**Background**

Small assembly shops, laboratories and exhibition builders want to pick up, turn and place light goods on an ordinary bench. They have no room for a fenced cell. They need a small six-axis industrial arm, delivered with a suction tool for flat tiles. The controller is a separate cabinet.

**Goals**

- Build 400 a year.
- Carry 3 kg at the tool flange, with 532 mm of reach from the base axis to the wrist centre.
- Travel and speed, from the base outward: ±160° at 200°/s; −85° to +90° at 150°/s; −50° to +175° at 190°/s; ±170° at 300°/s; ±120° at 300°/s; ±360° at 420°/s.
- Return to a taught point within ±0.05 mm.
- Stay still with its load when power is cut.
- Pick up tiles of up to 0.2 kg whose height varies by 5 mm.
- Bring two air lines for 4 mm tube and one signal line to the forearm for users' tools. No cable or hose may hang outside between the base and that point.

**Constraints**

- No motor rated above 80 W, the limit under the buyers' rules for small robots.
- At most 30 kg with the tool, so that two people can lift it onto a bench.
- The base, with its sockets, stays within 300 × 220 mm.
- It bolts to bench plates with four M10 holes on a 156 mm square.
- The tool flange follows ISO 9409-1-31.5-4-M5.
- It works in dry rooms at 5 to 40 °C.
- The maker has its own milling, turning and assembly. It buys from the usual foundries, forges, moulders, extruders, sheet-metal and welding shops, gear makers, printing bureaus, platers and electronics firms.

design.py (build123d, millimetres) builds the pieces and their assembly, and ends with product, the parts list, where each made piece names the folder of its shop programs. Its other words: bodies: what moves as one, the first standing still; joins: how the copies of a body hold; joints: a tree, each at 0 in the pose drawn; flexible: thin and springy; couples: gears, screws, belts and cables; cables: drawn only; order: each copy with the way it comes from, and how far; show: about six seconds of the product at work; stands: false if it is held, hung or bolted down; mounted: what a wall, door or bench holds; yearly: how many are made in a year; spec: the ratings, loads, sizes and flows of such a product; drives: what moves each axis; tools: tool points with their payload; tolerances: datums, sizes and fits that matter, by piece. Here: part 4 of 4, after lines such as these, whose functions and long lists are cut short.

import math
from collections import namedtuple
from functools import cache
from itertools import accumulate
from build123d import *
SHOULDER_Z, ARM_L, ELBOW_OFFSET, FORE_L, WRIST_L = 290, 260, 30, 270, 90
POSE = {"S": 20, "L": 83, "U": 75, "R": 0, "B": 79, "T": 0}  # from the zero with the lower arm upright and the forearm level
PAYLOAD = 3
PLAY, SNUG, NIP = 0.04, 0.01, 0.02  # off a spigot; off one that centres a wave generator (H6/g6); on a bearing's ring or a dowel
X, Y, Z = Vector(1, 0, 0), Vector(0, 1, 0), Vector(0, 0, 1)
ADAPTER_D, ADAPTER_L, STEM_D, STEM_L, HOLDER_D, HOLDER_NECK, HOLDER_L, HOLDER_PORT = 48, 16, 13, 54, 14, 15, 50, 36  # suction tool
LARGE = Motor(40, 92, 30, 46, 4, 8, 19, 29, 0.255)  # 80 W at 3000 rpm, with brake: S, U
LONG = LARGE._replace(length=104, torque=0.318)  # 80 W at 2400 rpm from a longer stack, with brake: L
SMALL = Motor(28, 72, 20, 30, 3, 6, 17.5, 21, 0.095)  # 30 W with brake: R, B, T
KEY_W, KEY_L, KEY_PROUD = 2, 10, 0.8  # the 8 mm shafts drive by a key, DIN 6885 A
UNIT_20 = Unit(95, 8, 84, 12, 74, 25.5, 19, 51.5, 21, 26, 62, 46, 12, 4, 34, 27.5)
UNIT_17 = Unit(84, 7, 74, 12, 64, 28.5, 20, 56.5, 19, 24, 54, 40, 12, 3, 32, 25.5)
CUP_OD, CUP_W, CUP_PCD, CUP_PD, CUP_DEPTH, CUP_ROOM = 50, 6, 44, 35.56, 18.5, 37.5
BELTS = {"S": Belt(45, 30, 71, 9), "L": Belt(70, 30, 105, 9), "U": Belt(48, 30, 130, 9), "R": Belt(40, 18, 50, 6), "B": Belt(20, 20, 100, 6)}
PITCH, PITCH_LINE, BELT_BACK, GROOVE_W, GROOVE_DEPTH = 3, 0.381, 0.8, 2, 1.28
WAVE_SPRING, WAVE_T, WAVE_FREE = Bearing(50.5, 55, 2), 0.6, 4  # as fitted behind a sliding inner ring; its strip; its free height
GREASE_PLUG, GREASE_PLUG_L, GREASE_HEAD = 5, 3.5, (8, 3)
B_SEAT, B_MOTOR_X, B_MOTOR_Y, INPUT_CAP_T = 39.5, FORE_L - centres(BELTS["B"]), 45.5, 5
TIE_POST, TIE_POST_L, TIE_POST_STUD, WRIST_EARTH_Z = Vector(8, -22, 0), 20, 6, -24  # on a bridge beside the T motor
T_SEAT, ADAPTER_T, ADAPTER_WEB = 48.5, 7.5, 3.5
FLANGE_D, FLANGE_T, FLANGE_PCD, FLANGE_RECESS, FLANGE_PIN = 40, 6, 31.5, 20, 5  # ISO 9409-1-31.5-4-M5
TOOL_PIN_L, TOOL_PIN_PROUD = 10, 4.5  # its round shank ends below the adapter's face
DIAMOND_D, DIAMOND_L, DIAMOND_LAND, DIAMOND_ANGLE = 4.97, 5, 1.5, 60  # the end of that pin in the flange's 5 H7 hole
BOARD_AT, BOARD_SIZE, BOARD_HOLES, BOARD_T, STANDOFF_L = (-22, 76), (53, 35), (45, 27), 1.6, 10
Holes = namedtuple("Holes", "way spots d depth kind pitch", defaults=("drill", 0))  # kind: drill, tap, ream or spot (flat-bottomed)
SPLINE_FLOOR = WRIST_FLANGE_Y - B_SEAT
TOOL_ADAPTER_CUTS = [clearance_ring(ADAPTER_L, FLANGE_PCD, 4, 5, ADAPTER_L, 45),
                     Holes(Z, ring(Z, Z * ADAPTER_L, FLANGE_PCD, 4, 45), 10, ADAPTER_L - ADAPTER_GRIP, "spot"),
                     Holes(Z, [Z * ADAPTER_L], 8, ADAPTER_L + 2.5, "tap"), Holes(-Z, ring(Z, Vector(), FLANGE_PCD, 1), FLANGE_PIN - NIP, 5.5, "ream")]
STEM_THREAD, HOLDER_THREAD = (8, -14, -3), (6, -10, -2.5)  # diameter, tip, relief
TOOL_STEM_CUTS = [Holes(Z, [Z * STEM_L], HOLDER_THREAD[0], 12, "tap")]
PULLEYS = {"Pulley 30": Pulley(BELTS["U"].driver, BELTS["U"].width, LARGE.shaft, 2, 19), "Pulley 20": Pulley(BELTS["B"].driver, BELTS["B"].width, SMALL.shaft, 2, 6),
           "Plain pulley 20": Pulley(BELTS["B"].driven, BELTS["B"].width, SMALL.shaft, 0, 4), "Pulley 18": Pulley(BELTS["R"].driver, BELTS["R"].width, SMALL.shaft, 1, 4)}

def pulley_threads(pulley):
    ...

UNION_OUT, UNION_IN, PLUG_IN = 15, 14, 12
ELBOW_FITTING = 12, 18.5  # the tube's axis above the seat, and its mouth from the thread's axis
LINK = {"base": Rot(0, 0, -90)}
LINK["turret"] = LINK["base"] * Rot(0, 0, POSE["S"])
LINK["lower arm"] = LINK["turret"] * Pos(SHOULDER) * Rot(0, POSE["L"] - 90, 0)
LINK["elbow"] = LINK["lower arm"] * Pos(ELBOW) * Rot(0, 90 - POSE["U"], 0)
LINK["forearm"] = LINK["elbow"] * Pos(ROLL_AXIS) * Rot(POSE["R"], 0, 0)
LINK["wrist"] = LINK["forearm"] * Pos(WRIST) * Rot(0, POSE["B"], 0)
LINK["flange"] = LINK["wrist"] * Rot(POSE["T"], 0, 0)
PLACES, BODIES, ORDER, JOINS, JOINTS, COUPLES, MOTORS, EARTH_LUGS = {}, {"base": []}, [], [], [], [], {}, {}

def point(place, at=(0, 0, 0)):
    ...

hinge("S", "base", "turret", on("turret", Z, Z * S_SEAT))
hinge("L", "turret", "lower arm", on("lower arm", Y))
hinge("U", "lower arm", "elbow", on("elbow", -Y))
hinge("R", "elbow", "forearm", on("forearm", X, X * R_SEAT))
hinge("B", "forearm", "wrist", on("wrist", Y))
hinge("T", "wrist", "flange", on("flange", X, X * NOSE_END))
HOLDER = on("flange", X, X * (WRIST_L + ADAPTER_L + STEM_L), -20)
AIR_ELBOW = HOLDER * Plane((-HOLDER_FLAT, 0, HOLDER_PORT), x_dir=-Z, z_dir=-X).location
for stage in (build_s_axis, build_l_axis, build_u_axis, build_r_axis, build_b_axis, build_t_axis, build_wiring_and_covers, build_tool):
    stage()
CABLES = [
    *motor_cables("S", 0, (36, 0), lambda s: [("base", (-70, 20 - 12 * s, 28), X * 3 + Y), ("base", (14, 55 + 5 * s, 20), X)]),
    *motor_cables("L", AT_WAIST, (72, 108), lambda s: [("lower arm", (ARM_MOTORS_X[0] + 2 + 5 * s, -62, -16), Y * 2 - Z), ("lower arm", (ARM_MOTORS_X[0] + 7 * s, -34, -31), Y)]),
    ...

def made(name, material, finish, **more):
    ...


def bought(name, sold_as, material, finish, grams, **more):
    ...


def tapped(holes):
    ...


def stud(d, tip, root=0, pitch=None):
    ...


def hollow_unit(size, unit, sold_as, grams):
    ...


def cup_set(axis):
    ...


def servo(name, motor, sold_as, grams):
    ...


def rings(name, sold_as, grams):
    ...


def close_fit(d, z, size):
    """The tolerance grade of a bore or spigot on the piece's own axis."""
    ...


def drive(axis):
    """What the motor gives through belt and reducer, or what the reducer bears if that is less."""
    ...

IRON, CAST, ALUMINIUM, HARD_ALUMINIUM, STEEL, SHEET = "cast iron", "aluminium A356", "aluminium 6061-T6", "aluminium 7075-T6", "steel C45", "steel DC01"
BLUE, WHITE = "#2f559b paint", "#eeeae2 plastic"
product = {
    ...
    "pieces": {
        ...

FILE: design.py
        **made("Forearm liner", ALUMINIUM, "aluminium"),
        **made("Turret keeper", STEEL, "blackened steel"),
        **made("Shoulder keeper", STEEL, "zinc steel"),
        **made("Forearm keeper", STEEL, "blackened steel"),
        **made("S pulley", ALUMINIUM, "aluminium"),
        **made("L pulley", ALUMINIUM, "aluminium"),
        **made("U pulley", ALUMINIUM, "aluminium"),
        **made("Quill", HARD_ALUMINIUM, "aluminium"),
        **made("Output stub", HARD_ALUMINIUM, "aluminium"),
        **made("R pulley", ALUMINIUM, "aluminium"),
        **made("Input cap", ALUMINIUM, "aluminium"),
        **made("Motor adapter", ALUMINIUM, "aluminium"),
        **made("Wrist stub", HARD_ALUMINIUM, "aluminium"),
        **made("Gear housing", HARD_ALUMINIUM, "aluminium"),
        **made("Wrist nose", HARD_ALUMINIUM, BLUE),
        **made("Bearing cap", ALUMINIUM, BLUE),
        **made("Arm stub", STEEL, "blackened steel"),
        **made("Cup clamp", STEEL, "blackened steel"),
        **made("Input shaft", STEEL, "blackened steel"),
        **made("Flange washer", STEEL, "blackened steel"),
        **made("Tool flange", STEEL, "blackened steel"),
        **made("Seal sleeve", STEEL, "steel"),
        **made("Tool adapter", ALUMINIUM, "#181818 anodised aluminium", threads=tapped(TOOL_ADAPTER_CUTS[2])),
        **made("Tool stem", HARD_ALUMINIUM, "#181818 anodised aluminium", threads=stud(*STEM_THREAD) + tapped(TOOL_STEM_CUTS[0])),
        **made("Cup holder", HARD_ALUMINIUM, "aluminium", threads=stud(*HOLDER_THREAD)),
        **made("Large motor plate", ALUMINIUM, "aluminium"),
        **made("Small motor plate", SHEET, "zinc steel"),
        **made("Bottom plate", SHEET, "zinc steel"),
        **made("Connector plate", SHEET, "zinc steel"),
        **made("Forearm lid", "PA12", BLUE),
        **made("Port plate", "brass C260", "brass"),
        **made("Legend plate", "ABS", WHITE),
        **made("Battery board", "FR4", "green plastic"),
        # On L this unit seats on the output side of its flange, so it is ordered with its body h7 on both sides.
        **hollow_unit(20, UNIT_20, "hollow strain wave reducer size 20, high-torque series, with crossed roller bearing and output pilot, ratio 100, 52 N m", (938, 276, 120)),
        **hollow_unit(17, UNIT_17, "hollow strain wave reducer size 17 with crossed roller bearing and output pilot, ratio 100, 24 N m", (560, 200, 90)),
        **hollow_unit("17-50", UNIT_17, "hollow strain wave reducer size 17 with crossed roller bearing and output pilot, ratio 50, 16 N m", (560, 200, 90)),
        # Each cup set is packed with 5 g of strain wave grease, and topped up through one grease plug with the other out.
        **cup_set("B"),
        **cup_set("T"),
        **servo("Large", LARGE, "AC servo motor 200 V 80 W, 0.255 N m, 6000 rpm, tapped 40 flange, short shaft 8 x 19 with keyway, with 24 V brake and absolute encoder", (590, 70)),
        **servo("Long", LONG, "AC servo motor 200 V 80 W, 0.318 N m, 6000 rpm, tapped 40 flange, short shaft 8 x 19 with keyway, with 24 V brake and absolute encoder", (670, 85)),
        **servo("Small", SMALL, "AC servo motor 200 V 30 W, 0.095 N m, 6000 rpm, tapped 28 flange, shaft 6 with two flats and oil lip, with 24 V brake and absolute encoder", (240, 30)),
        **{name: {"bought": f"timing pulley HTD 3M without hub, {p.teeth} teeth, {p.width} mm belt, bore {p.bore}, {('no flange', 'one flange', 'two flanges')[p.flanges]}",
                  "material": "aluminium 6061", "finish": "aluminium", "grams": p.grams, "threads": [thread for holes in pulley_threads(p) for thread in tapped(holes)]}
           for name, p in PULLEYS.items()},
        **bought("Key", f"parallel key {KEY_W} x {KEY_W} x {KEY_L}, round ends, DIN 6885 A", "steel", "bright steel", 0.3),
        **{axis + " belt": {"bought": f"timing belt round-tooth 3 mm, {belt.width} wide, endless, {belt.teeth * PITCH} long, {belt.teeth} teeth", "material": "rubber",
                            "finish": "black rubber", "grams": round(belt.teeth * belt.width / 150, 1), "flexible": True} for axis, belt in BELTS.items()},
        **rings("Support bearing", "sealed ball bearing 50 x 65 x 7 (6810-2RS)", (24, 27)),
        **rings("Crossed roller bearing", "crossed roller bearing 25 x 41 x 8, split outer ring, 3.83 kN", (29, 21)),
        **rings("Outer input bearing", "sealed ball bearing 6 x 13 x 5 (686-2RS C3)", (1.5, 1.2)),
        **rings("Inner input bearing", "sealed ball bearing 4 x 9 x 4 (684-2RS)", (0.6, 0.4)),
        **bought("Lip seal", "rotary shaft seal 28 x 35 x 4, nbr", "rubber NBR", "black rubber", 2),
        **bought("Wave spring", f"wave spring washer 50.5 x 55 x {WAVE_T}, narrow section, free height {WAVE_FREE}, 140 N at {WAVE_SPRING.width}", "spring steel", "blackened steel", 1.8),
        **bought("Shim ring", "shim ring 50 x 55 x 0.5, from a set in steps of 0.02", "steel", "bright steel", 1.6),
        **bought("Grease plug", "screw plug M5 with hexagon socket and sealing face", "brass", "nickel", 1.7, threads=stud(GREASE_PLUG, -GREASE_PLUG_L)),
        **bought("Stop bush", "buffer bush 12 x 26 x 10, polyurethane 95 Shore A", "TPU", "black rubber", 5),
        **bought("Stop pin", "hardened dowel pin 12 m6 x 32, steel, ISO 8734", "bearing steel", "ground steel", 28),
        **bought("Cell clip", "nylon P-clip 14 mm, 12 wide, M4, black", "pa6", "black plastic", 1.5),
        **bought("Cable tie", "cable tie 3.6 x 140, nylon, 180 N", "pa66", "white plastic", 0.7, flexible=True),
        **bought("Wrist tie", "cable tie 3.6 x 100, nylon, 180 N", "pa66", "white plastic", 0.5, flexible=True),
        **bought("Tie post", "brass hexagon spacer M4 x 20, male and female", "brass", "brass", 7, threads=stud(4, -TIE_POST_STUD)),
        **bought("Toothed washer", "toothed lock washer for M4, outer teeth", "spring steel", "zinc steel", 0.2),
        **bought("Earth lug M4", "crimp ring terminal M4, red, 0.5-1.5 mm2", "copper, tinned", "tin", 0.6),
        **bought("Cable clip", "nylon P-clip 17 mm, 12 wide, M4, black", "pa6", "black plastic", 1.7),
        **bought("Lead clip", "nylon P-clip 8 mm, 12 wide, M4, black", "pa6", "black plastic", 1.1),
        **bought("Backup cell", "primary backup battery ER14250 3.6 V 1.2 Ah, with leads", "steel", "purple plastic", 11),
        **bought("Standoff", "brass hexagon spacer M3 x 10, tapped through", "brass", "brass", 1.7, threads=tapped(Holes(Z, [Z * STANDOFF_L], 3, STANDOFF_L))),
        **bought("Power socket", "circular connector, rear-mount square flange receptacle, 36 pins, keying X, 250 V 5 A", "aluminium", "dark grey paint", 45),
        **bought("Signal socket", "circular connector, rear-mount square flange receptacle, 36 pins, keying Y, 250 V 5 A", "aluminium", "dark grey paint", 45),
        **bought("Air union", "push-in bulkhead union M8 x 0.75, 4 mm tube, 10 bar", "brass", "brass", 9, threads=stud(8, -UNION_IN, pitch=0.75)),
        **bought("User socket", "circular panel socket M8 x 0.75, 8 pins, 30 V 1.5 A", "brass", "nickel", 8, threads=stud(8, -UNION_IN, pitch=0.75)),
        **bought("Port plug", "blanking plug M8 x 0.75", "brass", "brass", 6, threads=stud(8, -PLUG_IN, pitch=0.75)),
        **bought("Air elbow", "push-in elbow M5, 4 mm tube, swivelling, 10 bar", "brass", "black plastic", 5, threads=stud(5, -4)),
        **bought("Cup fitting", "vacuum suction cup 20 mm, bellows, silicone, M5 male, 7 N", "brass", "nickel", 2.2, threads=stud(5, -4.5)),
        **bought("Suction cup", "vacuum suction cup 20 mm, bellows, silicone, M5 male, 7 N", "silicone", "#d8d4c8 plastic", 0.9),
        "Set screw": {"bought": "ISO4026 M3x4"},
        "Earth nut": {"bought": "ISO4032 M4"},
        "Lock nut": {"bought": "ISO10511 M4"},
        "Bulkhead nut": {"bought": "ISO4035 M8x0.75"},
        # Cap screws are class 12.9. They and the set screws go in with thread locker; the screws of the ABS covers, which it would craze, have a nylon patch.
        **{name: {"bought": standard + name[len(kind):]} for kind, standard in (("Screw", "ISO4762"), ("Button screw", "ISO7380"), ("Washer", "ISO7089"), ("Dowel", "ISO2338"))
           for name in PLACES if name.startswith(kind)},
        **bought("Dowel 5x10", f"diamond locating pin {FLANGE_PIN} m6 x {TOOL_PIN_L}, straight, head {DIAMOND_D} 0/-0.01 x {DIAMOND_L}, lands {DIAMOND_LAND}, hardened steel",
                 "bearing steel", "ground steel", 1.3),
    },
    "bodies": BODIES,
    "joins": JOINS,
    "joints": JOINTS,  # the ranges are the controller's; only S has a hard stop
    "couples": sorted(COUPLES, key=lambda couple: "belt" in couple),
    # With 3 kg at full stretch L holds 49.4 N m and U 19, each within its rated torque.
    "drives": [drive(axis) for axis in POSE],
    "tools": [{"on": "Tool flange-1", "at": point(LINK["flange"], X * WRIST_L), "payload_kg": PAYLOAD}],
    # These centre the wave generators on their circular splines. The spigots are drawn SNUG under size, so that h6 gives g6.
    "tolerances": {"Gear housing": close_fit(CUP_OD, SPLINE_FLOOR / 2, "H6"), "Wrist nose": close_fit(CUP_OD, T_SEAT - CUP_W, "H6"),
                   "Input cap": close_fit(CUP_OD - SNUG, INPUT_CAP_T / 2, "h6"), "Motor adapter": close_fit(CUP_OD - SNUG, ADAPTER_WEB / 2, "h6")},
    "cables": CABLES,
    "order": ORDER,
    "show": [
        {"move": {"L": -45, "U": -30, "B": 15}, "seconds": 1},
        {"move": {"S": -45, "L": -88, "U": -65, "R": 90, "B": -30, "T": 180}, "seconds": 1.3},
        {"move": {"S": 65, "L": -45, "U": -60, "R": 0, "B": -15, "T": 90}, "seconds": 1.4},
        {"move": {"L": -22, "U": -43, "B": -21}, "seconds": 0.7},
        {"move": {"S": 30, "L": -35, "U": -35, "B": 0, "T": 45}, "seconds": 0.8},
        {"move": {axis: 0 for axis in POSE}, "seconds": 1},
    ],
    "stands": False,
    "mounted": ["Pedestal-1"],  # by the user's four M10 bolts and two dowels
    "spec": {"grams": 25230, "mates": [["Tool flange-1", "PCD 31.5"]],
             "flows": [{"of": "air", "bar": 0.8, "bore": 2, "in": point(HOLDER, Z * (HOLDER_L + 6)), "out": point(AIR_ELBOW, (ELBOW_FITTING[1] - 2, 0, ELBOW_FITTING[0]))}]},
}
